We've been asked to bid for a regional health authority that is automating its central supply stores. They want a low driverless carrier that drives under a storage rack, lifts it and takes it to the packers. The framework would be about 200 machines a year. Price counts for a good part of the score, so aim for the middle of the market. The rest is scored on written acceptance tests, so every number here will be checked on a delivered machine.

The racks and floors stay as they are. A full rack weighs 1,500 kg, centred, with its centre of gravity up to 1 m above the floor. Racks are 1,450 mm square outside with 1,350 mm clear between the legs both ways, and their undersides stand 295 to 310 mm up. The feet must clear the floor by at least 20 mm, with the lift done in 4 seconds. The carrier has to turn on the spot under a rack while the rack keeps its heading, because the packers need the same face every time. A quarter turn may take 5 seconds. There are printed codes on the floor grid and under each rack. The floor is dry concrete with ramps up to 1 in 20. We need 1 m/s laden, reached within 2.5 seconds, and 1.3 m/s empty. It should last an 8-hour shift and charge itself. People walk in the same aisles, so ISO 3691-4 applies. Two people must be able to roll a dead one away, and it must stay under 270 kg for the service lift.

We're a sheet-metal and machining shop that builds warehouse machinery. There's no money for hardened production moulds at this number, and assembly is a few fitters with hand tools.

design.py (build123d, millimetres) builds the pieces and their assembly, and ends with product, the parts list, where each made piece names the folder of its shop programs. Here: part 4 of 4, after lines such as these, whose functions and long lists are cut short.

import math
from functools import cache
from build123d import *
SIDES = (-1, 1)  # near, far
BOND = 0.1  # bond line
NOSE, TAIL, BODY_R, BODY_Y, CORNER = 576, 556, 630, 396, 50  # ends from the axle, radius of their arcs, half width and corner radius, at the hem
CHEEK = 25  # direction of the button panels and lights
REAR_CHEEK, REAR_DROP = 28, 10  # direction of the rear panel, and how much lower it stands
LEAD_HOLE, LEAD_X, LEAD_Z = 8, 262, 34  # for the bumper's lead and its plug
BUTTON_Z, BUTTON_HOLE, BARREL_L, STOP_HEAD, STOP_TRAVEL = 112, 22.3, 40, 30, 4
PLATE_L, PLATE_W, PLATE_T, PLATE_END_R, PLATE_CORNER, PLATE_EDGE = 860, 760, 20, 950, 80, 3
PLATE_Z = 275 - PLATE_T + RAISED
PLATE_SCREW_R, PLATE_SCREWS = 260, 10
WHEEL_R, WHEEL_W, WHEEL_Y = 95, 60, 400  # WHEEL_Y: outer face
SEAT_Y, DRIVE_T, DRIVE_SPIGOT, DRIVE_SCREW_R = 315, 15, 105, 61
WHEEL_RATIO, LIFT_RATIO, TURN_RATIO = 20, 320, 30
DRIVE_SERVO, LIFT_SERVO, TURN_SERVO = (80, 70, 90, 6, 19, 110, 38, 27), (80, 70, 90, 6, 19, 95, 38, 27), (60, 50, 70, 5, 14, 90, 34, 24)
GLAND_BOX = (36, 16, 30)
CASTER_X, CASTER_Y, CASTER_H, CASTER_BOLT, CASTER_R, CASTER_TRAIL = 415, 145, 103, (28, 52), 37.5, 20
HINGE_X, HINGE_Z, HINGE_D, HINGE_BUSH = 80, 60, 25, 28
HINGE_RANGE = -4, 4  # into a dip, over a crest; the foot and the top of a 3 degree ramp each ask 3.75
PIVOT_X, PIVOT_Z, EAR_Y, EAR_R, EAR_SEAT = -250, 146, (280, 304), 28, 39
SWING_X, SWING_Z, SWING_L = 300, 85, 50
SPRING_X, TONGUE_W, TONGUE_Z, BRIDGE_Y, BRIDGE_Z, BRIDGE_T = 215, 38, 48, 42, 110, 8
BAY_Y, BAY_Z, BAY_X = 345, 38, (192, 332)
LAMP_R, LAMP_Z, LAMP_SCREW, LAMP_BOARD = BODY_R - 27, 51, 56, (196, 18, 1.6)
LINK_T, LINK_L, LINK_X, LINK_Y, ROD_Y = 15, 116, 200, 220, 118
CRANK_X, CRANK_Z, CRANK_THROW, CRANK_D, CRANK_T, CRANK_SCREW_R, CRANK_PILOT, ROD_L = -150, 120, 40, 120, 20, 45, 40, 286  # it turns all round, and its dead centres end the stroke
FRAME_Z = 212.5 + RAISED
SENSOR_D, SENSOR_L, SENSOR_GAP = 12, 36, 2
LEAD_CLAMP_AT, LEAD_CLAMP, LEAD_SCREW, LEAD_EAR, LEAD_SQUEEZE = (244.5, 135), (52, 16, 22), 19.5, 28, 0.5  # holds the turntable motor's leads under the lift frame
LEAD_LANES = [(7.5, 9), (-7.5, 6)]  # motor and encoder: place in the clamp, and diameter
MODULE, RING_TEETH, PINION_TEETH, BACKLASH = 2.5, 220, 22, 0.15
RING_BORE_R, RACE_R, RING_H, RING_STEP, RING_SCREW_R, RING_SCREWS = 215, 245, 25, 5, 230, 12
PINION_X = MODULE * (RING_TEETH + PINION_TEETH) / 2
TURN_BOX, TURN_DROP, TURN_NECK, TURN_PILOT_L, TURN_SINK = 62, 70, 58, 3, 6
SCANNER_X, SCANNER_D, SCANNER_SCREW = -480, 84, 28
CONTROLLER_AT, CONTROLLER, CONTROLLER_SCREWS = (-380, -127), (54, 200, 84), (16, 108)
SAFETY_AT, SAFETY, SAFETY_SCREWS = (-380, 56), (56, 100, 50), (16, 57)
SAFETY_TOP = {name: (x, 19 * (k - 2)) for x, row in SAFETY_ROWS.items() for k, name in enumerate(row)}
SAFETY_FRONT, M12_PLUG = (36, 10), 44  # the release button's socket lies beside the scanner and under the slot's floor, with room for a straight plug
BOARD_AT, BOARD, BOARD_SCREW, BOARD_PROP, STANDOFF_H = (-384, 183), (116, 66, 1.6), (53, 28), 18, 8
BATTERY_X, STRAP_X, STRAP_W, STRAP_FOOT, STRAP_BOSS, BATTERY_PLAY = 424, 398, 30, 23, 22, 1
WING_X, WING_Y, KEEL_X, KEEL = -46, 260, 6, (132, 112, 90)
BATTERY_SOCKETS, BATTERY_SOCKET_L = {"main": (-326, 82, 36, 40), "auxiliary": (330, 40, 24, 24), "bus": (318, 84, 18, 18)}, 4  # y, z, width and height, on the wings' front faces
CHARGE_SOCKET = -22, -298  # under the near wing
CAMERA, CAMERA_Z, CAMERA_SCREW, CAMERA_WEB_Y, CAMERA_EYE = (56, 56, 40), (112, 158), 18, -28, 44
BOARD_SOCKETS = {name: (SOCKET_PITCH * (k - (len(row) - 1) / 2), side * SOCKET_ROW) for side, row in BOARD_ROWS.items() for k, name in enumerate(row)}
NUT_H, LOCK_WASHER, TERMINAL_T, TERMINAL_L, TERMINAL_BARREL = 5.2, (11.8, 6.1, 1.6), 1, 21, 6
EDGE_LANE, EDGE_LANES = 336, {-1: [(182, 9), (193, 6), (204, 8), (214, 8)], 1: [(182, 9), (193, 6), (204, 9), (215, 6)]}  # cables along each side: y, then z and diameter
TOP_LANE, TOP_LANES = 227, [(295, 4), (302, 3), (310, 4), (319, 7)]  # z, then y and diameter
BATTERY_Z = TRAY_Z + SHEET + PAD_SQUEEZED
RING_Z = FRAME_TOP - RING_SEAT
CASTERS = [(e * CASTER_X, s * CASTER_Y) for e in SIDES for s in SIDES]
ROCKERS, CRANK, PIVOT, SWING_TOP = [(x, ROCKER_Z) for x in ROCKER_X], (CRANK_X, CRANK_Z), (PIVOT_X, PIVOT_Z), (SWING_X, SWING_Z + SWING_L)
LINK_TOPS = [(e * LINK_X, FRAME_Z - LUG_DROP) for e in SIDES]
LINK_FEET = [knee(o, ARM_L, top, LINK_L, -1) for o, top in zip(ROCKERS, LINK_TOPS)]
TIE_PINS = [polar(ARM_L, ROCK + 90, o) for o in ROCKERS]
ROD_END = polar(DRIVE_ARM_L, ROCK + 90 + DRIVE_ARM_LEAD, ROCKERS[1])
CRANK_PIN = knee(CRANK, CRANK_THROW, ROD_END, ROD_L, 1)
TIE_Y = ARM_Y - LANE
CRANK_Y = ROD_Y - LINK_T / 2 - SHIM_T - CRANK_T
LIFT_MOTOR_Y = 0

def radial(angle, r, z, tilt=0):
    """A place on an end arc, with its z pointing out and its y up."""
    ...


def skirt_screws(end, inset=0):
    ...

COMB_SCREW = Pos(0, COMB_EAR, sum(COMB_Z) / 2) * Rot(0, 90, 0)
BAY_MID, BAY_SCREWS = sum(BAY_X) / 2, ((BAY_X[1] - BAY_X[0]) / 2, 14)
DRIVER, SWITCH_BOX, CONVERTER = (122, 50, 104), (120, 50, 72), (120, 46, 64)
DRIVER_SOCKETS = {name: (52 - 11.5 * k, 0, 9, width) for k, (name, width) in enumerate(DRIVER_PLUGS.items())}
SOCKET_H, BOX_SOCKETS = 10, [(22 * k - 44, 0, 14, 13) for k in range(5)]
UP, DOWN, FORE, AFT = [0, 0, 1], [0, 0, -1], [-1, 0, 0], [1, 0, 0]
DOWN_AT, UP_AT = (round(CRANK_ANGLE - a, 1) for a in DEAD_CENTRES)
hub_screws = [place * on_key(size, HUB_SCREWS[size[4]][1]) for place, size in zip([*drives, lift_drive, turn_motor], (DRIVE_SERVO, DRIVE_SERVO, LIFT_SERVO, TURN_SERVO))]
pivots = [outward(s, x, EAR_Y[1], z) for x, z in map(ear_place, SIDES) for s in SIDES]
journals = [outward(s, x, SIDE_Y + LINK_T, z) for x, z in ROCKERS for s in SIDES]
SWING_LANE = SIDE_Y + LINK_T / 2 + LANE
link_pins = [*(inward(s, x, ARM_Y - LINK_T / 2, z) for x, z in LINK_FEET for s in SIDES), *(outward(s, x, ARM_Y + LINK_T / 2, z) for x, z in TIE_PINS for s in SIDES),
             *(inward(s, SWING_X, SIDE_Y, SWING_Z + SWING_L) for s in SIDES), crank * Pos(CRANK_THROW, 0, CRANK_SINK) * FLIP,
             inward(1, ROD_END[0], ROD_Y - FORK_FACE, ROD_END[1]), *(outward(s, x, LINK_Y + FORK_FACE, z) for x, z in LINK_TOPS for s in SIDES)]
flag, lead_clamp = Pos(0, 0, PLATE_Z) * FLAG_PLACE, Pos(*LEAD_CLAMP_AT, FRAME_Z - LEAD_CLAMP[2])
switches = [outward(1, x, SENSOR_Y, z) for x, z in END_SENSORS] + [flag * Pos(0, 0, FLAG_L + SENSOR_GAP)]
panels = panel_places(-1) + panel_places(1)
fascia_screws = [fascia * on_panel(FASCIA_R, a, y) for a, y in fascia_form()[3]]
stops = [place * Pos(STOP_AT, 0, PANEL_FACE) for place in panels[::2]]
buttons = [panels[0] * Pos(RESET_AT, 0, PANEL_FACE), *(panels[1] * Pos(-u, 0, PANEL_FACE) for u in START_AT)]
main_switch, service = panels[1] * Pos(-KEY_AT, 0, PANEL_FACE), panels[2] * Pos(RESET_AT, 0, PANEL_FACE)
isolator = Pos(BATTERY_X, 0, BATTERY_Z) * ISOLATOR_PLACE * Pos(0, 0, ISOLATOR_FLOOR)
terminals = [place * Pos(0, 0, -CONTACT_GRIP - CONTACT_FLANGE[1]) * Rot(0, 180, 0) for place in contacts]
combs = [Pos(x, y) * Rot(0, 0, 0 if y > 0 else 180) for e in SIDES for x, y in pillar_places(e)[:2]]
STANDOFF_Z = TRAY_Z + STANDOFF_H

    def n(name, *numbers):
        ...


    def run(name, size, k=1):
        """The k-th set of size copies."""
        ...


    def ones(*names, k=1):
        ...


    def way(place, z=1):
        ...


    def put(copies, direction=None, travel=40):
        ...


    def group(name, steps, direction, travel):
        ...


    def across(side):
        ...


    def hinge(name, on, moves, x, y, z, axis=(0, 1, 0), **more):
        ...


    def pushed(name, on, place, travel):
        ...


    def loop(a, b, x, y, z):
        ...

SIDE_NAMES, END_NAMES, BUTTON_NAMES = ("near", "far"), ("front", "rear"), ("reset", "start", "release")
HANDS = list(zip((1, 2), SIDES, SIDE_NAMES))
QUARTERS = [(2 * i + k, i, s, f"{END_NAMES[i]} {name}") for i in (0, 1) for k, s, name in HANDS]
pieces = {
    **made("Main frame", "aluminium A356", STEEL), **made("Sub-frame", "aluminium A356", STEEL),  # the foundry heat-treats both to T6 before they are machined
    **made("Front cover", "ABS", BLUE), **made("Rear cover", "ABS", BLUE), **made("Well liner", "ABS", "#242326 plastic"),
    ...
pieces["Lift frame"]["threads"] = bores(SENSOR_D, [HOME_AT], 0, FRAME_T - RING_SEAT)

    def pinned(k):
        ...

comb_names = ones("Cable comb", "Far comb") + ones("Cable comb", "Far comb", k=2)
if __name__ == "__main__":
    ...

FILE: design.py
    rear_skin = [*ones("Rear cover", "Rear band", "Right arch trim"), *ones("Left arch trim", "Stop panel", "Stop button", k=2), *n("Service socket"), *n("Panel nut", 2, 4), *run("Panel screw", 2, 3)]
    bodies = {
        "main frame": n("Main frame"),
        "sub-frame": [*ones("Sub-frame", "Spring bridge", "Rear skirt", "Rear bumper", "Battery tray", "Battery", "Battery strap", "Charge block", "Contactor unit", "Converter"), *rear_skin, *comb_names[2:],
                      *run("Hinge bush", 4), *run("Caster screw", 8, 2), *run("Pin screw", 6, 2), *run("Bay screw", 8, 2),
                      *(c for name in ("Cover pillar", "Pillar stud", "Cover washer", "Cover screw", "Tray screw", "Skirt screw") for c in run(name, 4, 2)),
                      *(c for name in ("Caster plate", "Pivot pin", "Skirt peg", "Comb screw", "Comb nut") for c in run(name, 2, 2)),
                      *(c for name in ("Bridge screw", "Battery pad", "Strap screw", "Charge contact", "Contact screw", "Contact sleeve", "Ring terminal", "Lock washer", "Terminal nut", "Block washer", "Block screw") for c in run(name, 2))],
        **{f"{name} wheel": ones("Wheel reducer drum", "Wheel hub", "Tyre", k=k) + run("Wheel screw", 8, k) for k, _, name in HANDS},
        **{f"{name} rotor": ones("Drive rotor", "Wheel reducer sun", "Hub screw", k=k) for k, _, name in HANDS},
        **{f"{name} caster": n("Caster fork", k) for k, _, _, name in QUARTERS},
        **{f"{name} caster wheel": n("Caster wheel", k) for k, _, _, name in QUARTERS},
        "carrier": [*ones("Carrier spine", "Lift reducer", "Lift stator", "Lift brake", "Lift encoder", "Switch plate"),
                    *(c for name in ("Carrier side", "Carrier tube", "Spine gusset", "Pivot boss", "Pivot bush", "Proximity switch", "Switch spacer", "Switch screw") for c in run(name, 2)), *run("Switch nut", 4),
                    *run("Journal pin", 4), *run("Pin screw", 12, 2), *pinned(9), *pinned(10), *run("Spine screw", 8), *run("Motor screw", 4, 3), *run("Guide block", 4), *run("Guide bush", 8)],
        **{f"{name} swing link": n("Swing link", k) + run("Link bush", 2, 7 + k) for k, _, name in HANDS},
        **{f"{name} rocker": own + run("Rocker arm", 2, k) + run("Pivot bush", 2, k + 1) + [c for j in (2 * k - 1, 2 * k, 2 * k + 3, 2 * k + 4) for c in pinned(j)]
           for k, name, own in zip((1, 2), END_NAMES, (n("Rocker tube"), ones("Drive tube", "Drive arm", "Drive cheek") + pinned(12)))},
        **{f"{name} link": n("Lift link", k) + run("Link bush", 2, k) for k, _, _, name in QUARTERS},
        **{f"{name} tie rod": n("Tie rod", k) + run("Link bush", 2, 4 + k) for k, _, name in HANDS},
        "connecting rod": n("Connecting rod") + run("Link bush", 2, 7),
        "crank": ones("Crank", "Lift reducer output", "Shim") + run("Crank screw", 5) + pinned(11),
        "lift rotor": ones("Lift rotor", "Lift reducer input") + n("Hub screw", 3),
        "lift frame": [*ones("Lift frame", "Pinion guard", "Gear guard", "Slewing ring", "Turn reducer", "Turn stator", "Turn brake", "Turn encoder"), "Proximity switch-3", "Switch nut-5", *run("Lift lug", 8), *run("Ring screw", RING_SCREWS),
                       *run("Lead clamp", 2), *run("Clamp screw", 2),
                       *(c for name in ("Guide post", "Post screw", "Stop disc", "Turn reducer screw", "Turn motor screw") for c in run(name, 4)), *(c for k in range(13, 17) for c in pinned(k))],
        "turntable": ones("Top plate", "Slewing gear", "Well liner", "Camera window", "Home flag", "Flag screw") + run("Plate screw", PLATE_SCREWS) + run("Plate dowel", 2) + run("Well screw", 4),
        "pinion": ones("Pinion", "Turn reducer output", "Pinion key", "Pinion washer", "Pinion screw"),
        "turn rotor": ones("Turn rotor", "Turn reducer input", "Turn hub screw"),
        **{f"{name} stop": n("Stop button head", k) for k, name in enumerate(END_NAMES, 1)},
        **{f"{name} button": n("Push button cap", k) for k, name in enumerate(BUTTON_NAMES, 1)},
        "main switch": n("Main switch knob"),
        "isolator": n("Isolator key"),
    }

    tubes = n("Rocker tube", 1, 1) + n("Drive tube", 1, 1)
    joins = [[a, b, how] for how, pairs in {
        "weld": [*((t, p) for t in run("Carrier tube", 2) for p in run("Carrier side", 2) + n("Carrier spine")), *zip(run("Pivot boss", 2) + run("Guide block", 4), run("Carrier side", 2) * 3),
                 *((g, p) for g in run("Spine gusset", 2) for p in ones("Carrier spine", "Carrier tube")),
                 *zip(run("Rocker arm", 4), tubes), *((a, "Drive tube-1") for a in ones("Drive arm", "Drive cheek")), *((lug, "Lift frame-1") for lug in run("Lift lug", 8) + ones("Pinion guard", "Gear guard"))],  # MAG fillets
        "press": [*zip(run("Skirt peg", 4), n("Main frame", 1, 1) + n("Sub-frame", 1, 1)),
                  *zip(run("Link pin", 11), run("Rocker arm", 4) * 2 + run("Carrier side", 2) + n("Crank")), *((b, "Sub-frame-1") for b in run("Hinge bush", 4)), *zip(run("Pivot bush", 6), run("Pivot boss", 2) + tubes),
                  *(("Link pin-12", cheek) for cheek in ones("Drive arm", "Drive cheek")), *((f"Link pin-{12 + k}", lug) for k in range(1, 5) for lug in run("Lift lug", 2, k)),
                  *((d, "Main frame-1") for d in run("Drive dowel", 4)), *((d, "Slewing gear-1") for d in run("Plate dowel", 2)),
                  *((b, eye) for k, eye in enumerate(run("Lift link", 4) + run("Tie rod", 2) + n("Connecting rod") + run("Swing link", 2), 1) for b in run("Link bush", 2, k)),
                  *((b, f"Guide block-{k}") for k in range(1, 5) for b in run("Guide bush", 2, k)), *((p, "Front tray-1") for p in run("Standoff", 14))],
        "snap": [ones("Circlip", "Link pin", k=k) for k in range(1, 17)],
        "clamp": [*zip(comb_names, n("Cover pillar", 1, 2, 5, 6))],
        "overmould": [ones("Tyre", "Wheel hub", k=k) for k in (1, 2)],
        "glue": [*((p, "Front cover-1") for p in ones("Slot floor", "Fascia", "Left arch trim") + n("Right arch trim", 2)), ("Slot wall-1", "Slot floor-1"), ("Camera window-1", "Well liner-1"),
                 *((p, "Rear cover-1") for p in ones("Rear band", "Right arch trim") + n("Left arch trim", 2)), *((p, "Front skirt-1") for p in ones("Near lens", "Far lens", "Front bumper")), ones("Rear bumper", "Rear skirt"),
                 *((p, "Battery tray-1") for p in run("Battery pad", 2))],
    }.items() for a, b in pairs]

    joints = [
        *(hinge(f"{name} wheel", "main frame", f"{name} wheel", 0, s * (WHEEL_Y - WHEEL_W / 2), WHEEL_R) for _, s, name in HANDS),
        *(hinge(f"{name} rotor", "main frame", f"{name} rotor", 0, s * SEAT_Y, WHEEL_R) for _, s, name in HANDS),
        hinge("chassis hinge", "main frame", "sub-frame", HINGE_X, 0, HINGE_Z, range=list(HINGE_RANGE), holds_by="load"),  # the floor sets it, through wheels and casters
        *(hinge(f"{name} caster swivel", ("main frame", "sub-frame")[i], f"{name} caster", *CASTERS[k - 1], CASTER_H - 15, UP) for k, i, _, name in QUARTERS),
        *(hinge(f"{name} caster wheel", f"{name} caster", f"{name} caster wheel", CASTERS[k - 1][0] + CASTER_TRAIL, CASTERS[k - 1][1], CASTER_R) for k, _, _, name in QUARTERS),
        hinge("carrier pivot", "main frame", "carrier", PIVOT_X, 0, PIVOT_Z),
        *(hinge(f"{name} swing link", "carrier", f"{name} swing link", SWING_X, s * SWING_LANE, SWING_Z + SWING_L) for _, s, name in HANDS),
        {"name": "lift", "type": "slide", "on": "carrier", "moves": "lift frame", "at": [0, 0, FRAME_Z], "axis": UP},
        *(hinge(f"{name} rocker", "carrier", f"{name} rocker", x, 0, z) for name, (x, z) in zip(END_NAMES, ROCKERS)),
        *(hinge(f"{name} link", f"{END_NAMES[i]} rocker", f"{name} link", LINK_FEET[i][0], s * LINK_Y, LINK_FEET[i][1]) for _, i, s, name in QUARTERS),
        *(hinge(f"{name} tie rod", "rear rocker", f"{name} tie rod", TIE_PINS[1][0], s * TIE_Y, TIE_PINS[1][1]) for _, s, name in HANDS),
        hinge("crank", "carrier", "crank", CRANK_X, CRANK_Y, CRANK_Z, after={"chassis hinge": 0}),  # on a level floor
        hinge("connecting rod", "crank", "connecting rod", CRANK_PIN[0], ROD_Y, CRANK_PIN[1]),
        hinge("lift rotor", "carrier", "lift rotor", CRANK_X, LIFT_MOTOR_Y, CRANK_Z),
        hinge("turntable", "lift frame", "turntable", 0, 0, RING_Z + RING_H / 2, UP),
        hinge("pinion", "lift frame", "pinion", PINION_X, 0, FRAME_Z, UP),
        hinge("turn rotor", "lift frame", "turn rotor", PINION_X, TURN_NECK, FRAME_Z - TURN_DROP),
        *(pushed(f"{name} stop", on, place, STOP_TRAVEL) for name, on, place in zip(END_NAMES, ("main frame", "sub-frame"), stops)),  # they latch, and a twist frees them
        *(pushed(f"{name} button", "main frame", place, 3) for name, place in zip(BUTTON_NAMES, buttons)),
        hinge("main switch", "main frame", "main switch", *main_switch.position, way(main_switch), range=[0, 90]),
        hinge("isolator", "sub-frame", "isolator", *isolator.position, way(isolator), range=[0, 90]),  # when it is off, the key can be taken out as a lock-out
    ]
    loops = [
        *(loop(f"{name} swing link", "sub-frame", SWING_X, s * SWING_LANE, SWING_Z) for _, s, name in HANDS),
        *(loop(f"{name} link", "lift frame", LINK_TOPS[i][0], s * LINK_Y, LINK_TOPS[i][1]) for _, i, s, name in QUARTERS),
        *(loop(f"{name} tie rod", "front rocker", TIE_PINS[0][0], s * TIE_Y, TIE_PINS[0][1]) for _, s, name in HANDS),
        loop("connecting rod", "rear rocker", ROD_END[0], ROD_Y, ROD_END[1]),
    ]
    couples = [
        *({"follows": f"{name} rotor", "drive": f"{name} wheel", "ratio": -WHEEL_RATIO, "between": ones("Wheel reducer sun", "Wheel reducer drum", k=k), "unit": True} for k, _, name in HANDS),
        {"follows": "lift rotor", "drive": "crank", "ratio": -LIFT_RATIO, "between": ones("Lift reducer input", "Lift reducer output"), "unit": True},
        {"follows": "pinion", "drive": "turntable", "ratio": -RING_TEETH / PINION_TEETH, "between": ones("Pinion", "Slewing gear")},
        {"follows": "turn rotor", "drive": "pinion", "ratio": TURN_RATIO, "between": ones("Turn reducer input", "Turn reducer output"), "unit": True},
    ]

    def casters(k):
        return [*(put(ones("Caster plate", "Caster fork", "Caster wheel", k=j), DOWN, 110) for j in (2 * k - 1, 2 * k)), put(run("Caster screw", 8, k), DOWN, 100)]

    def servo(axis, direction, k=1):
        return put(ones(*(f"{axis} {part}" for part in ("stator", "rotor", "brake", "encoder")), k=k), direction, 40)

    def drive_module(k, s, name):
        wheel = group(f"{name} tyre", [put(n("Wheel hub", k)), {"put": n("Tyre", k), "in_place": "poured"}], across(s), 70)
        steps = [put(n("Drive plate", k)), put(ones("Wheel reducer", "Wheel reducer drum", "Wheel reducer sun", k=k), across(s), 30), put(run("Reducer screw", 8, k), across(-s), 30),
                 servo("Drive", across(-s), k), put(run("Motor screw", 4, k), across(-s), 200), put(n("Hub screw", k), way(hub_screws[k - 1]), 120), *wheel, put(run("Wheel screw", 8, k), across(s), 45)]
        return [put(run("Drive dowel", 2, k), across(s), 110), *group(f"{name} drive", steps, across(s), 280), put(run("Drive bolt", 4, k), across(s), 120)]

    def bushed(eye, k, direction, travel):
        return group(eye, [put([eye]), put(run("Link bush", 2, k), across(1), 20)], direction, travel)

    def clip(k):
        return put(n("Circlip", k), way(link_pins[k - 1], -1), 6)

    def pin(k):
        return [put(n("Link pin", k), way(link_pins[k - 1]), 41), *[put(n("Link washer", k), way(link_pins[k - 1], -1), 27)] * (k <= 10)]

    def stub(name, k, screws, place):
        return [put(n(name, k), way(place), 42), put(run("Pin screw", 3, screws), way(place), 26)]

    def rocker(k, direction):
        steps = [put(tubes[2 * k - 1:2 * k]), *(put([a], across(1), 145) for a in ones("Drive arm", "Drive cheek") if k == 2)]
        for j, s, _ in HANDS:
            corner = 2 * k - 2 + j
            steps += [put(n("Rocker arm", corner), across(s), 50), put(n("Pivot bush", 2 + corner), across(s), 20), *pin(corner), *pin(4 + corner), *bushed(f"Lift link-{corner}", corner, across(s), 25), clip(corner)]
        return group(f"{END_NAMES[k - 1]} rocker", steps, direction, 25)

    rockers = [*rocker(1, None), *bushed("Tie rod-1", 5, across(1), 25), *rocker(2, across(-1)), *bushed("Tie rod-2", 6, across(-1), 25), *map(clip, range(5, 9))]
    lift_frame = [put(n("Lift frame")), put(n("Pinion guard"), UP, 20), put(n("Gear guard"), UP, 30), put(run("Lift lug", 8)[::2], DOWN, 20), put(run("Lift lug", 8)[1::2], DOWN, 20),
                  *group("turn drive", [put(ones("Turn reducer", "Turn reducer output", "Turn reducer input")), servo("Turn", across(1)), put(run("Turn motor screw", 4), across(1), 170), put(n("Turn hub screw"), way(hub_screws[3]), 30), put(n("Pinion key"), AFT, 10)], DOWN, 50),
                  put(run("Turn reducer screw", 4), UP, 30), put(n("Proximity switch", 3), UP, 20), put(n("Switch nut", 5), UP, 30),
                  *(put(n("Lead clamp", k), DOWN, 50) for k in (1, 2)), put(run("Clamp screw", 2), DOWN, 60)]  # the motor's leads are laid between the halves
    end_switches = [put(n("Switch plate")), put(run("Proximity switch", 2), across(1), 20), put(run("Switch nut", 2), across(-1), 15), put(run("Switch nut", 2, 2), across(1), 25),
                    put(run("Switch screw", 2), across(1), 70), put(run("Switch spacer", 2), across(-1), 65)]
    gearmotor = [put(ones("Lift reducer", "Lift reducer output", "Lift reducer input")), servo("Lift", across(-1)), put(run("Motor screw", 4, 3), across(-1), 190), put(n("Hub screw", 3), way(hub_screws[2]), 70)]
    lift = [
        put(n("Carrier spine")), put(n("Carrier tube", 1), FORE, 20), put(n("Carrier tube", 2), AFT, 20), *(put(n("Spine gusset", k), UP, 30) for k in (1, 2)), *(put(n("Carrier side", k), across(s), 20) for k, s, _ in HANDS),
        *(put(n("Pivot boss", k), across(s), 20) for k, s, _ in HANDS), put(run("Guide block", 4), UP, 50),
        *(put(n("Pivot bush", k), across(s), 20) for k, s, _ in HANDS), put(run("Guide bush", 8)[::2], DOWN, 25), put(run("Guide bush", 8)[1::2], UP, 25),
        {"group": "gearmotor", "steps": gearmotor}, {"put": ["@gearmotor"], "path": [[0, -25, 0], [0, 0, 200]]}, put(run("Spine screw", 8), across(1), 40),
        *group("crank", [put(n("Crank")), put(n("Link pin", 11), across(-1), 45)], across(1), 20), put(run("Crank screw", 5), across(1), 40), put(n("Shim"), across(1), 25),
        *(step for k, s, _ in HANDS for step in [*pin(8 + k), *bushed(f"Swing link-{k}", 7 + k, across(s), 25), clip(8 + k)]),
        *group("rockers", rockers, UP, 150), *(step for k in range(1, 5) for step in stub("Journal pin", k, 4 + k, journals[k - 1])),
        {"group": "connecting rod", "steps": [put(n("Connecting rod")), put(run("Link bush", 2, 7), across(1), 20)]},
        {"put": ["@connecting rod"], "turn": {"at": [CRANK_PIN[0], ROD_Y, CRANK_PIN[1]], "axis": [0, -1, 0], "angle": 15}, "from": across(1), "travel": 25},
        clip(11), *pin(12), clip(12), {"group": "end switches", "steps": end_switches}, {"put": ["@end switches"], "path": [[0, 13, 0], [0, 0, -200]]},
        put(run("Guide post", 4), UP, 120), *group("lift frame", lift_frame, UP, 150), *(step for k in range(13, 17) for step in [*pin(k), clip(k)]), put(run("Stop disc", 4), DOWN, 20), put(run("Post screw", 4), DOWN, 145),
    ]

    def panel(k, piece, *controls):
        """Fits the controls and their nuts; the panel then goes through its window onto the posts."""
        out = way(panels[k - 1])
        steps = [put([piece]), *(step for parts, its_nut in controls for step in (put(parts, out, 45), put([its_nut], [-v for v in out], 40)))]
        return [*group(piece + " with controls", steps, out, 70), put(run("Panel screw", 2, k), out, 40)]

    pushes = [(ones("Push button", "Push button cap", k=k), f"Push button nut-{k}") for k in (1, 2, 3)]
    mushrooms = [(ones("Stop button", "Stop button head", k=k), f"Panel nut-{k}") for k in (1, 2)]
    front_cover = [put(n("Front cover")), put(n("Slot wall"), DOWN, 200), put(n("Slot floor"), FORE, 240), put(n("Fascia"), FORE, 20),
                   *(put(n(name, k), way(place, z), 15) for k, place in enumerate(fascia_screws, 1) for name, z in (("Fascia screw", 1), ("Fascia nut", -1))),
                   put(n("Left arch trim"), across(-1), 20), put(n("Right arch trim", 2), across(1), 20)]
    rear_cover = [put(n("Rear cover")), put(n("Rear band"), DOWN, 180), put(n("Right arch trim"), across(-1), 20), put(n("Left arch trim", 2), across(1), 20)]
    order = [
        put(n("Main frame")), *casters(1),
        *group("sub-frame", [put(n("Sub-frame")), *(put(n("Hinge bush", k), across(s), 14) for k, s in enumerate((-1, 1, 1, -1), 1)), *casters(2)], UP, 130),
        *(put(n("Hinge pin", k, k + 2), across(s), 90) for k, s, _ in HANDS),
        *(put(copies, UP, 90) for copies in (n("Spring sleeve"), n("Hinge spring"), n("Spring bridge"), run("Bridge screw", 2), n("Spring screw"))),
        *(step for hand in HANDS for step in drive_module(*hand)),
        *group("cameras", [put(n("Camera bracket")), put(run("Code camera", 2), across(1), 70), put(run("Camera screw", 4), across(-1), 15)], UP, 60), put(run("Camera screw", 4, 2), UP, 100),
        *group("lift", lift, UP, 200), *(step for k in range(1, 5) for step in stub("Pivot pin", k, k, pivots[k - 1])),
        *group("slewing ring", [put(ones("Slewing ring", "Slewing gear")), put(run("Plate dowel", 2), UP, 20)], UP, 40),  # the gear is propped under the press, so that the balls take no force
        put(run("Ring screw", RING_SCREWS), UP, 45), *(put(n(name), UP, 40) for name in ("Pinion", "Pinion washer", "Pinion screw")),
        *group("front tray", [put(n("Front tray")), put(run("Standoff", 14), DOWN, 12), put(n("Laser scanner"), UP, 20), put(run("Scanner screw", 4), DOWN, 15)], UP, 60), put(run("Tray screw", 4), UP, 30),
        put(ones("Controller", "Safety controller", "Interface board"), UP, 30), put(run("Board screw", 14), UP, 100),
        *(step for k, s, _ in HANDS for step in (put(n("Lamp board", k), UP, 30), put(run("Board screw", 2, 7 + k), way(radial(180 - s * CHEEK, 0, 0)), 25))),
        put(run("Servo driver", 2) + ones("Contactor unit", "Converter"), UP, 120), put(run("Bay screw", 16), UP, 130),
        *group("charge block", [put(n("Charge block")), put(run("Charge contact", 2), AFT, 10), put(run("Contact screw", 2), AFT, 45), *(put(run(name, 2), FORE, 40) for name in ("Contact sleeve", "Ring terminal", "Lock washer", "Terminal nut"))], UP, 70),
        put(run("Block washer", 2), UP, 10), put(run("Block screw", 2), UP, 75),
        *(put(copies, UP, 260) for copies in (n("Battery tray"), run("Tray screw", 4, 2), run("Battery pad", 2), run("Pillar stud", 8), run("Cover pillar", 8), ones("Battery", "Isolator key"), n("Battery strap"), run("Strap screw", 2))),
        *(step for k, place in enumerate(combs, 1) for step in (put([comb_names[k - 1]], UP, 75), put(n("Comb screw", k), way(place * COMB_SCREW), 20), put(n("Comb nut", k), way(place * COMB_SCREW, -1), 10))),
        put(run("Skirt peg", 2), FORE, 15), *group("front skirt", [put(n("Front skirt")), put(n("Front bumper"), FORE, 350), put(ones("Near lens", "Far lens"), UP, 30)], FORE, 520),
        put(run("Skirt peg", 2, 2), AFT, 15), *group("rear skirt", [put(n("Rear skirt")), put(n("Rear bumper"), AFT, 330)], AFT, 500),
        *(put(n("Skirt screw", k), way(place), 15) for k, place in enumerate(skirt_screws(-1) + skirt_screws(1), 1)),
        *group("front cover", front_cover, UP, 240), *group("rear cover", rear_cover, UP, 240), put(run("Cover washer", 8), UP, 10), put(run("Cover screw", 8), UP, 25),
        *panel(1, "Stop panel-1", mushrooms[0], pushes[0]), *panel(2, "Start panel-1", *pushes[1:], (ones("Main switch", "Main switch knob"), "Panel nut-3")), *panel(3, "Stop panel-2", mushrooms[1], (n("Service socket"), "Panel nut-4")),
        *group("plate", [put(n("Top plate")), put(n("Well liner"), DOWN, 20), put(run("Well screw", 4), DOWN, 70), put(n("Home flag"), DOWN, 70), put(n("Flag screw"), DOWN, 70), put(n("Camera window"), UP, 80)], UP, 70), put(run("Plate screw", PLATE_SCREWS), UP, 40),
    ]

    def cable(d, finish, body, *way):
        """Straight runs with bends of 3.2 diameters. At (body, point) it hangs free, in a bow toward that point, and goes on with that body."""
        points = [Vector(p[1] if isinstance(p[0], str) else p) for p in map(tuple, way)]
        runs = [(b - a).normalized() for a, b in zip(points, points[1:])]
        through = [(body, points[0], runs[0])]
        for item, point, before, after in zip(map(tuple, way[1:]), points[1:], runs, runs[1:]):
            if isinstance(item[0], str):
                body = item[0]
                continue
            back = 3.2 * d * math.tan(math.radians(before.get_angle(after)) / 2)
            through += [(body, point - before * back, before), (body, point + after * back, after)][:1 + (back > 0.5)]
        return {"d": d, "finish": finish + " rubber", "through": [[b, [round(v, 1) for v in p], [round(v, 3) for v in t]] for b, p, t in [*through, (body, points[-1], runs[-1])]]}

    def rise(point, z):
        return [tuple(point), (*tuple(point)[:2], z)]

    def drop(point, z):
        return rise(point, z)[::-1]

    def board(name):
        u, v = BOARD_SOCKETS[name]
        return BOARD_AT[0] - v, BOARD_AT[1] + u, STANDOFF_Z + BOARD[2]

    def driver(side, name):
        return DRIVER_SOCKETS[name][0] - BAY_MID, side * BAY_Y, BAY_Z + DRIVER[2] + SOCKET_H

    def safety(name):
        return SAFETY_AT[0] + SAFETY_TOP[name][0], SAFETY_AT[1] + SAFETY_TOP[name][1], STANDOFF_Z + SAFETY[2] + SOCKET_H

    def outlet(name, x, up=0):
        """From a socket of the battery straight ahead to x."""
        y, z = BATTERY_SOCKETS[name][:2]
        return [(v, y, BATTERY_Z + z + up) for v in (BATTERY_X + WING_X - BATTERY_SOCKET_L, x)]

    def rear_box(side, k):
        return BAY_MID + BOX_SOCKETS[k][0], side * BAY_Y, BAY_Z + (SWITCH_BOX if side < 0 else CONVERTER)[2] + SOCKET_H

    def over_hinge(y, z, bow):
        return [(-70, y, z), (SUB, (25, y + bow, z)), (120, y, z)]

    def top_lane(start, turn, y):
        return [*rise(start, TOP_LANE), (*turn, TOP_LANE), (turn[0], y, TOP_LANE), *over_hinge(y, TOP_LANE, math.copysign(55, y))]

    def terminal(place, up, back):
        return (place * Pos(0, up, -back)).position

    def to_lamp(side, z):
        place = radial(180 - side * CHEEK, LAMP_R, LAMP_Z)
        return [*drop(terminal(place, 0, 38), z), place.position]

    def to_bumper(end, z):
        return [*drop((end * LEAD_X, BODY_Y - 19, LEAD_Z), z), (end * LEAD_X, BODY_Y + BOND, LEAD_Z)]

    MAIN, SUB = "main frame", "sub-frame"
    HEIGHTS, FAR_HEIGHTS, LANES = ([lane for lane, _ in lanes] for lanes in (*EDGE_LANES.values(), TOP_LANES))
    GLAND_Y, GLAND_Z = SEAT_Y - 25, WHEEL_R + DRIVE_SERVO[0] / 2 + GLAND_BOX[1]
    TURN_GLAND_X, TURN_GLAND_Z = PINION_X - (TURN_SERVO[0] + GLAND_BOX[1]) / 2, FRAME_Z - TURN_DROP + GLAND_BOX[0] / 2
    CLAMP_Y, CLAMP_Z = lead_clamp.position.Y, lead_clamp.position.Z
    RELEASE_X, RELEASE_Y, RELEASE_Z = SAFETY_AT[0] - SAFETY[0] / 2 - 4, SAFETY_AT[1] + SAFETY_FRONT[0], STANDOFF_Z + SAFETY_FRONT[1]
    # The key isolator, reached through the rear band, parts the cells from all the battery's sockets. The main switch has two poles: one switches the 24 V, and the other,
    # through the interface board and the battery's bus lead, has the protection board switch the main and auxiliary outlets off, so that nothing draws on a parked robot.
    # 48 V from the battery, 50 A rated and 150 A peak: through the contactor unit (125 A fuse) to the near driver and on to the far one, on 16 mm2; charging 30 A on 6 mm2.
    # 24 V from the converter, 10 A, 4.5 A drawn at most: through the main switch and the interface board's self-resetting fuses to controller, safety controller, drivers' logic, lamps and switches.
    # The converter takes the battery's auxiliary outlet or, if that is dead, a rescue pack on the rear service socket; the release button then frees the wheel brakes, and the robot can be pushed.
    # 3.3 V on the interface board, 0.5 A. The cameras take their 24 V from the controller, and the scanner from the safety controller.
    # Both drivers have the same sockets. Near: near wheel motor (25 A, 75 A peak) and lift motor (19 A, 27 A peak). Far: far wheel motor and turntable motor (10 A, 14 A peak). Each motor has brake and encoder.
    # The safety controller reads both stop buttons, both bumpers and the scanner on two tested channels each, and the reset and release buttons. In a cable of its own to each driver
    # it switches two torque-off channels and the brakes' 24 V, and reads the wheel's encoder, by which it picks the scanner's field. It switches each contactor, and reads their mirror contacts.
    # The scanner makes the motors brake to a standstill, which is monitored, and power stays on. A stop button or a bumper does the same; at standstill, or as soon as the speed fails to fall,
    # torque, brake supply and contactors go off until reset. So the brakes only hold, and slip only on a fault.
    # The interface board reads the start button and the lift's two end switches, and shares a CAN bus with both controllers, drivers and battery.
    # The turntable's home switch reaches the far driver's home input on three cores of the encoder's lead, so only two leads follow the lift. Both are made for constant flexing:
    # they leave the rear comb by its lowest lanes, and swing in one bow, well under the fixed cables, to the clamp on the lift frame.
    # A comb holds the cables on each side of the hinge, each in a lane of its own size; the plugs at their ends, and the ties that hold them elsewhere, are left out
    cables = [
        *(cable(8, colour, SUB, *outlet("main", rear_box(-1, k)[0], up), *drop(rear_box(-1, k), 142)) for colour, k, up in (("red", 4, -10), ("black", 3, 10))),
        *(cable(8, colour, MAIN, *rise(driver(-1, pole + " in"), z), (-190, -EDGE_LANE, z), *over_hinge(-EDGE_LANE, z, 55), (180, -EDGE_LANE, z), *drop(rear_box(-1, j), z))
          for colour, pole, j, z in (("red", "plus", 0, HEIGHTS[2]), ("black", "minus", 1, HEIGHTS[3]))),
        *(cable(8, colour, MAIN, *rise(driver(-1, pole + " out"), 212), (x, -235, 212), (x, 235, 212), *drop(driver(1, pole + " in"), 212)) for colour, pole, x in (("red", "plus", -302), ("black", "minus", -314))),
        *(cable(5, colour, SUB, *rise(end, z), (end.X, -165, z), (470, -250, z), *drop((BATTERY_X + CHARGE_SOCKET[0], CHARGE_SOCKET[1] + y, BATTERY_Z - BATTERY_SOCKET_L), z))
          for colour, end, y, z in zip(("red", "black"), (terminal(place, -TERMINAL_L, -TERMINAL_BARREL / 2) for place in terminals), (7, -7), (52, 44))),
        cable(7, "black", SUB, *outlet("auxiliary", rear_box(1, 3)[0]), *drop(rear_box(1, 3), 122)),
        cable(5, "black", SUB, *rise(terminal(service, -11, 34), 68), (360, BAY_Y, 68), (360, BAY_Y, 135), *drop(rear_box(1, 4), 135)),
        cable(7, "black", MAIN, *top_lane(board("supply"), (-328, 255), LANES[3]), (184, LANES[3], TOP_LANE), *drop(rear_box(1, 0), TOP_LANE)),
        # motors with brakes, and encoders
        *(cable(d, colour, MAIN, *rise(driver(s, "wheel " + name), z), (-176, s * EDGE_LANE, z), (-130, s * EDGE_LANE, z), (-70, s * GLAND_Y, z), *drop((x, s * GLAND_Y, GLAND_Z), z))
          for s in SIDES for d, colour, name, x, z in ((9, "orange", "motor", -8, HEIGHTS[0]), (6, "green", "encoder", 9, HEIGHTS[1]))),
        *(cable(d, colour, MAIN, *rise(start, 190), (start[0], -165, 190), (start[0], -115, 168), ("carrier", (start[0], y, 168)), (CRANK_X - 18, y, 168))
          for d, colour, start, y in ((9, "orange", driver(-1, "axis motor"), -32), (6, "green", driver(-1, "axis encoder"), -18))),
        *(cable(d, colour, MAIN, *rise(driver(1, "axis " + name), high), (-185, EDGE_LANE, high), *over_hinge(EDGE_LANE, high, -55)[:2], (120, EDGE_LANE, low), (172, EDGE_LANE, low),
                ("lift frame", (LEAD_CLAMP_AT[0] + x, EDGE_LANE, low)), *((LEAD_CLAMP_AT[0] + x, CLAMP_Y + v, CLAMP_Z) for v in (10, -past)), *drop((TURN_GLAND_X, y, TURN_GLAND_Z), CLAMP_Z))
          for (x, d), colour, name, high, low, past, y in zip(LEAD_LANES, ("orange", "green"), ("motor", "encoder"), FAR_HEIGHTS[2:], FAR_HEIGHTS[:2], (14, 24), (90, 74))),
        # switches on the lift
        *(cable(3.5, "grey", MAIN, *rise(board(name), z), (-315, y, z), ("carrier", (-270, y, z + 25)), (-235, y, z), (end.X - 24, y, z), (end.X - 24, y, end.Z), (end.X - 24, end.Y + 12, end.Z), (end.X, end.Y + 12, end.Z), end)
          for name, y, z, end in zip(("lift down", "lift up"), (159, 152), (176, 168), (terminal(place, 0, -SENSOR_L) for place in switches))),
        cable(3.5, "grey", "lift frame", *rise(terminal(switches[2], 0, -SENSOR_L), 196), (232, 74, 166), (TURN_GLAND_X - GLAND_BOX[1] / 2, 74, 166)),
        # CAN and logic supply
        cable(6, "violet", MAIN, *rise(board("controller"), 170), (-422, 125, 170), (-422, -2, 170), (CONTROLLER_AT[0] + 15, -2, 170), (CONTROLLER_AT[0] + 15, CONTROLLER_AT[1] + CONTROLLER[1] / 2 + 5, 170)),
        cable(6, "violet", MAIN, *rise(board("safety"), 218), (-418, 100, 218), *drop(safety("supply"), 218)),
        cable(6, "violet", MAIN, *rise(board("near driver"), 152), (-330, 110, 152), (-330, -230, 152), (driver(-1, "bus")[0], -300, 184), *drop(driver(-1, "bus"), 184)),
        cable(6, "violet", MAIN, *rise(board("far driver"), 184), (driver(1, "bus")[0], 290, 184), *drop(driver(1, "bus"), 184)),
        cable(4, "violet", MAIN, *top_lane(board("battery"), (-316, 235), LANES[2]), (270, LANES[2], TOP_LANE), *outlet("bus", 315)[::-1]),
        # safety outputs
        *(cable(7, "yellow", MAIN, *rise(safety(name + " driver"), 212), (-330, safety(name + " driver")[1] + s * 25, 212), (-330, s * 270, 212), *drop(driver(s, "safety"), 212)) for _, s, name in HANDS),
        cable(7, "yellow", MAIN, *top_lane(safety("contactors"), (-330, -20), -LANES[3]), (215, -LANES[3], TOP_LANE), *drop(rear_box(-1, 2), TOP_LANE)),
        # scanner and cameras
        cable(5, "yellow", MAIN, *rise(safety("scanner"), 204), (-404, 126, 204), (-404, 126, 146), (SCANNER_X, 126, 146), (SCANNER_X, SCANNER_D / 2 + 2, 143)),
        cable(5, "green", MAIN, (SCANNER_X, -SCANNER_D / 2 - 2, 133), (SCANNER_X, CONTROLLER_AT[1] + 5, 133), (CONTROLLER_AT[0] - 32, CONTROLLER_AT[1] + 5, 135)),

        *(cable(5, "green", MAIN, (-CAMERA[0] / 2 - 4, 0, z), *rise((x, 0, z), 194), (-110, y, 194), (-349, y, 194)) for z, x, y in zip(CAMERA_Z, (-66, -52), (CONTROLLER_AT[1] + 78, CONTROLLER_AT[1] + 52))),
        # stops, buttons, lamps and bumpers
        cable(4, "yellow", MAIN, *rise(safety("front stop"), 204), (-418, -10, 204), (-418, -262, 204), (-418, -262, 146), *drop(terminal(stops[0], 11, 34), 146)),
        cable(4, "yellow", MAIN, *top_lane(safety("rear stop"), (-300, 130), LANES[0]), *drop((345, LANES[0], BUTTON_Z - REAR_DROP), TOP_LANE), terminal(stops[1], 0, BARREL_L + 20), terminal(stops[1], 0, BARREL_L)),
        cable(4, "grey", MAIN, *rise(safety("reset"), 204), (-426, 5, 204), (-426, -170, 204), (-426, -170, 143), *drop(terminal(buttons[0], 6.9, 35), 143)),
        cable(4, "grey", MAIN, *((RELEASE_X - out, RELEASE_Y, RELEASE_Z) for out in (0, M12_PLUG + 13)), (RELEASE_X - M12_PLUG - 13, 150, RELEASE_Z), (-462, 215, 147), *drop(terminal(buttons[2], 6.9, 35), 147)),
        cable(4, "grey", MAIN, *rise(board("start"), 143), *drop(terminal(buttons[1], 6.9, 35), 141)),
        cable(5, "black", MAIN, *rise(board("main switch"), 150), *drop(terminal(main_switch, 11, 34), 148)),
        cable(3.5, "white", MAIN, *rise(board("near lamp"), 160), (-420, 155, 160), (-417, -190, 160), (-417, -225, 138), *to_lamp(-1, 138)),
        cable(3.5, "white", MAIN, *rise(board("far lamp"), 139), *to_lamp(1, 139)),
        cable(3, "black", MAIN, *rise(safety("front bumper"), 198), (-380, 72, 198), (-380, 335, 198), (-350, BODY_Y - 19, 198), *to_bumper(-1, 198)),
        cable(3, "black", MAIN, *top_lane(safety("rear bumper"), (-308, 150), LANES[1]), *drop((295, LANES[1], 200), TOP_LANE), *to_bumper(1, 200)),
    ]

    product = {
        "name": "Low under-ride lifting robot, 1,500 kg",
        "yearly": 200,
        "pieces": pieces, "bodies": bodies, "joins": joins, "joints": joints, "loops": loops, "couples": couples, "order": order, "cables": cables,
        "stops": [{"joint": "chassis hinge", "at": at, "between": pair} for at, pair in zip(HINGE_RANGE, (["Hinge pin-3", "Sub-frame-1"], ones("Carrier side", "Main frame")))],
        "springs": [{"copy": "Hinge spring-1", "from": ["main frame", [SPRING_X, 0, TONGUE_Z]], "to": ["sub-frame", [SPRING_X, 0, BRIDGE_Z]]}],
        "drives": [
            # Laden, the drivers keep speeding up and braking to 1 m/s2: the load's resultant then moves 110 mm of the 250 over which the carrier is steady.
            *({"joint": f"{name} wheel", "by": ones("Drive stator", "Drive rotor", k=k), "rated": 60, "peak": 180, "speed": 900, "brake": True} for k, _, name in HANDS),  # 3.2 N m x 20 x 0.95
            # The drivers limit the peaks of lift and turntable to what pins and reducers bear.
            {"joint": "crank", "by": ones("Lift stator", "Lift rotor"), "rated": 575, "peak": 820, "speed": 56, "brake": True},  # 2.4 N m x 320 x 0.75; the laden lift asks 480
            {"joint": "turntable", "by": ones("Turn stator", "Turn rotor"), "rated": 320, "peak": 450, "speed": 60, "brake": True},  # 1.27 N m x 30 x 10 x 0.85
        ],
        "tools": [{"on": "Top plate-1", "at": [0, 0, PLATE_Z + PLATE_T], "payload_kg": 1500}],
        "rolls": {"along": FORE, "wheels": [*([f"{name} wheel", f"Tyre-{k}"] for k, _, name in HANDS), *([f"{name} caster wheel", f"Caster wheel-{k}"] for k, _, _, name in QUARTERS)]},
        "carries": [{"on": ["Top plate-1"], "newtons": 14700}],
        "show": [{"move": {"crank": DOWN_AT, "chassis hinge": 0}, "seconds": 0.6}, {"move": {"roll": 500}, "seconds": 1.2}, {"move": {"crank": UP_AT, "chassis hinge": 0}, "seconds": 1.5}, {"move": {"turntable": 180}, "seconds": 2},
                 {"move": {"roll": 900}, "seconds": 1}, {"move": {"crank": DOWN_AT, "chassis hinge": 0}, "seconds": 1.2}],
        # A shift of 30% laden at 1 m/s, 30% empty at 1.5 m/s and 40% waiting draws 95 W to roll, 28 W to start and lift and 72 W for controls and brakes: 8 hours take 81% of 1,920 Wh.
        "spec": {"size": [1145, 810, PLATE_Z + PLATE_T], "grams": 215000, "volts": 48, "run_hours": 8},
    }
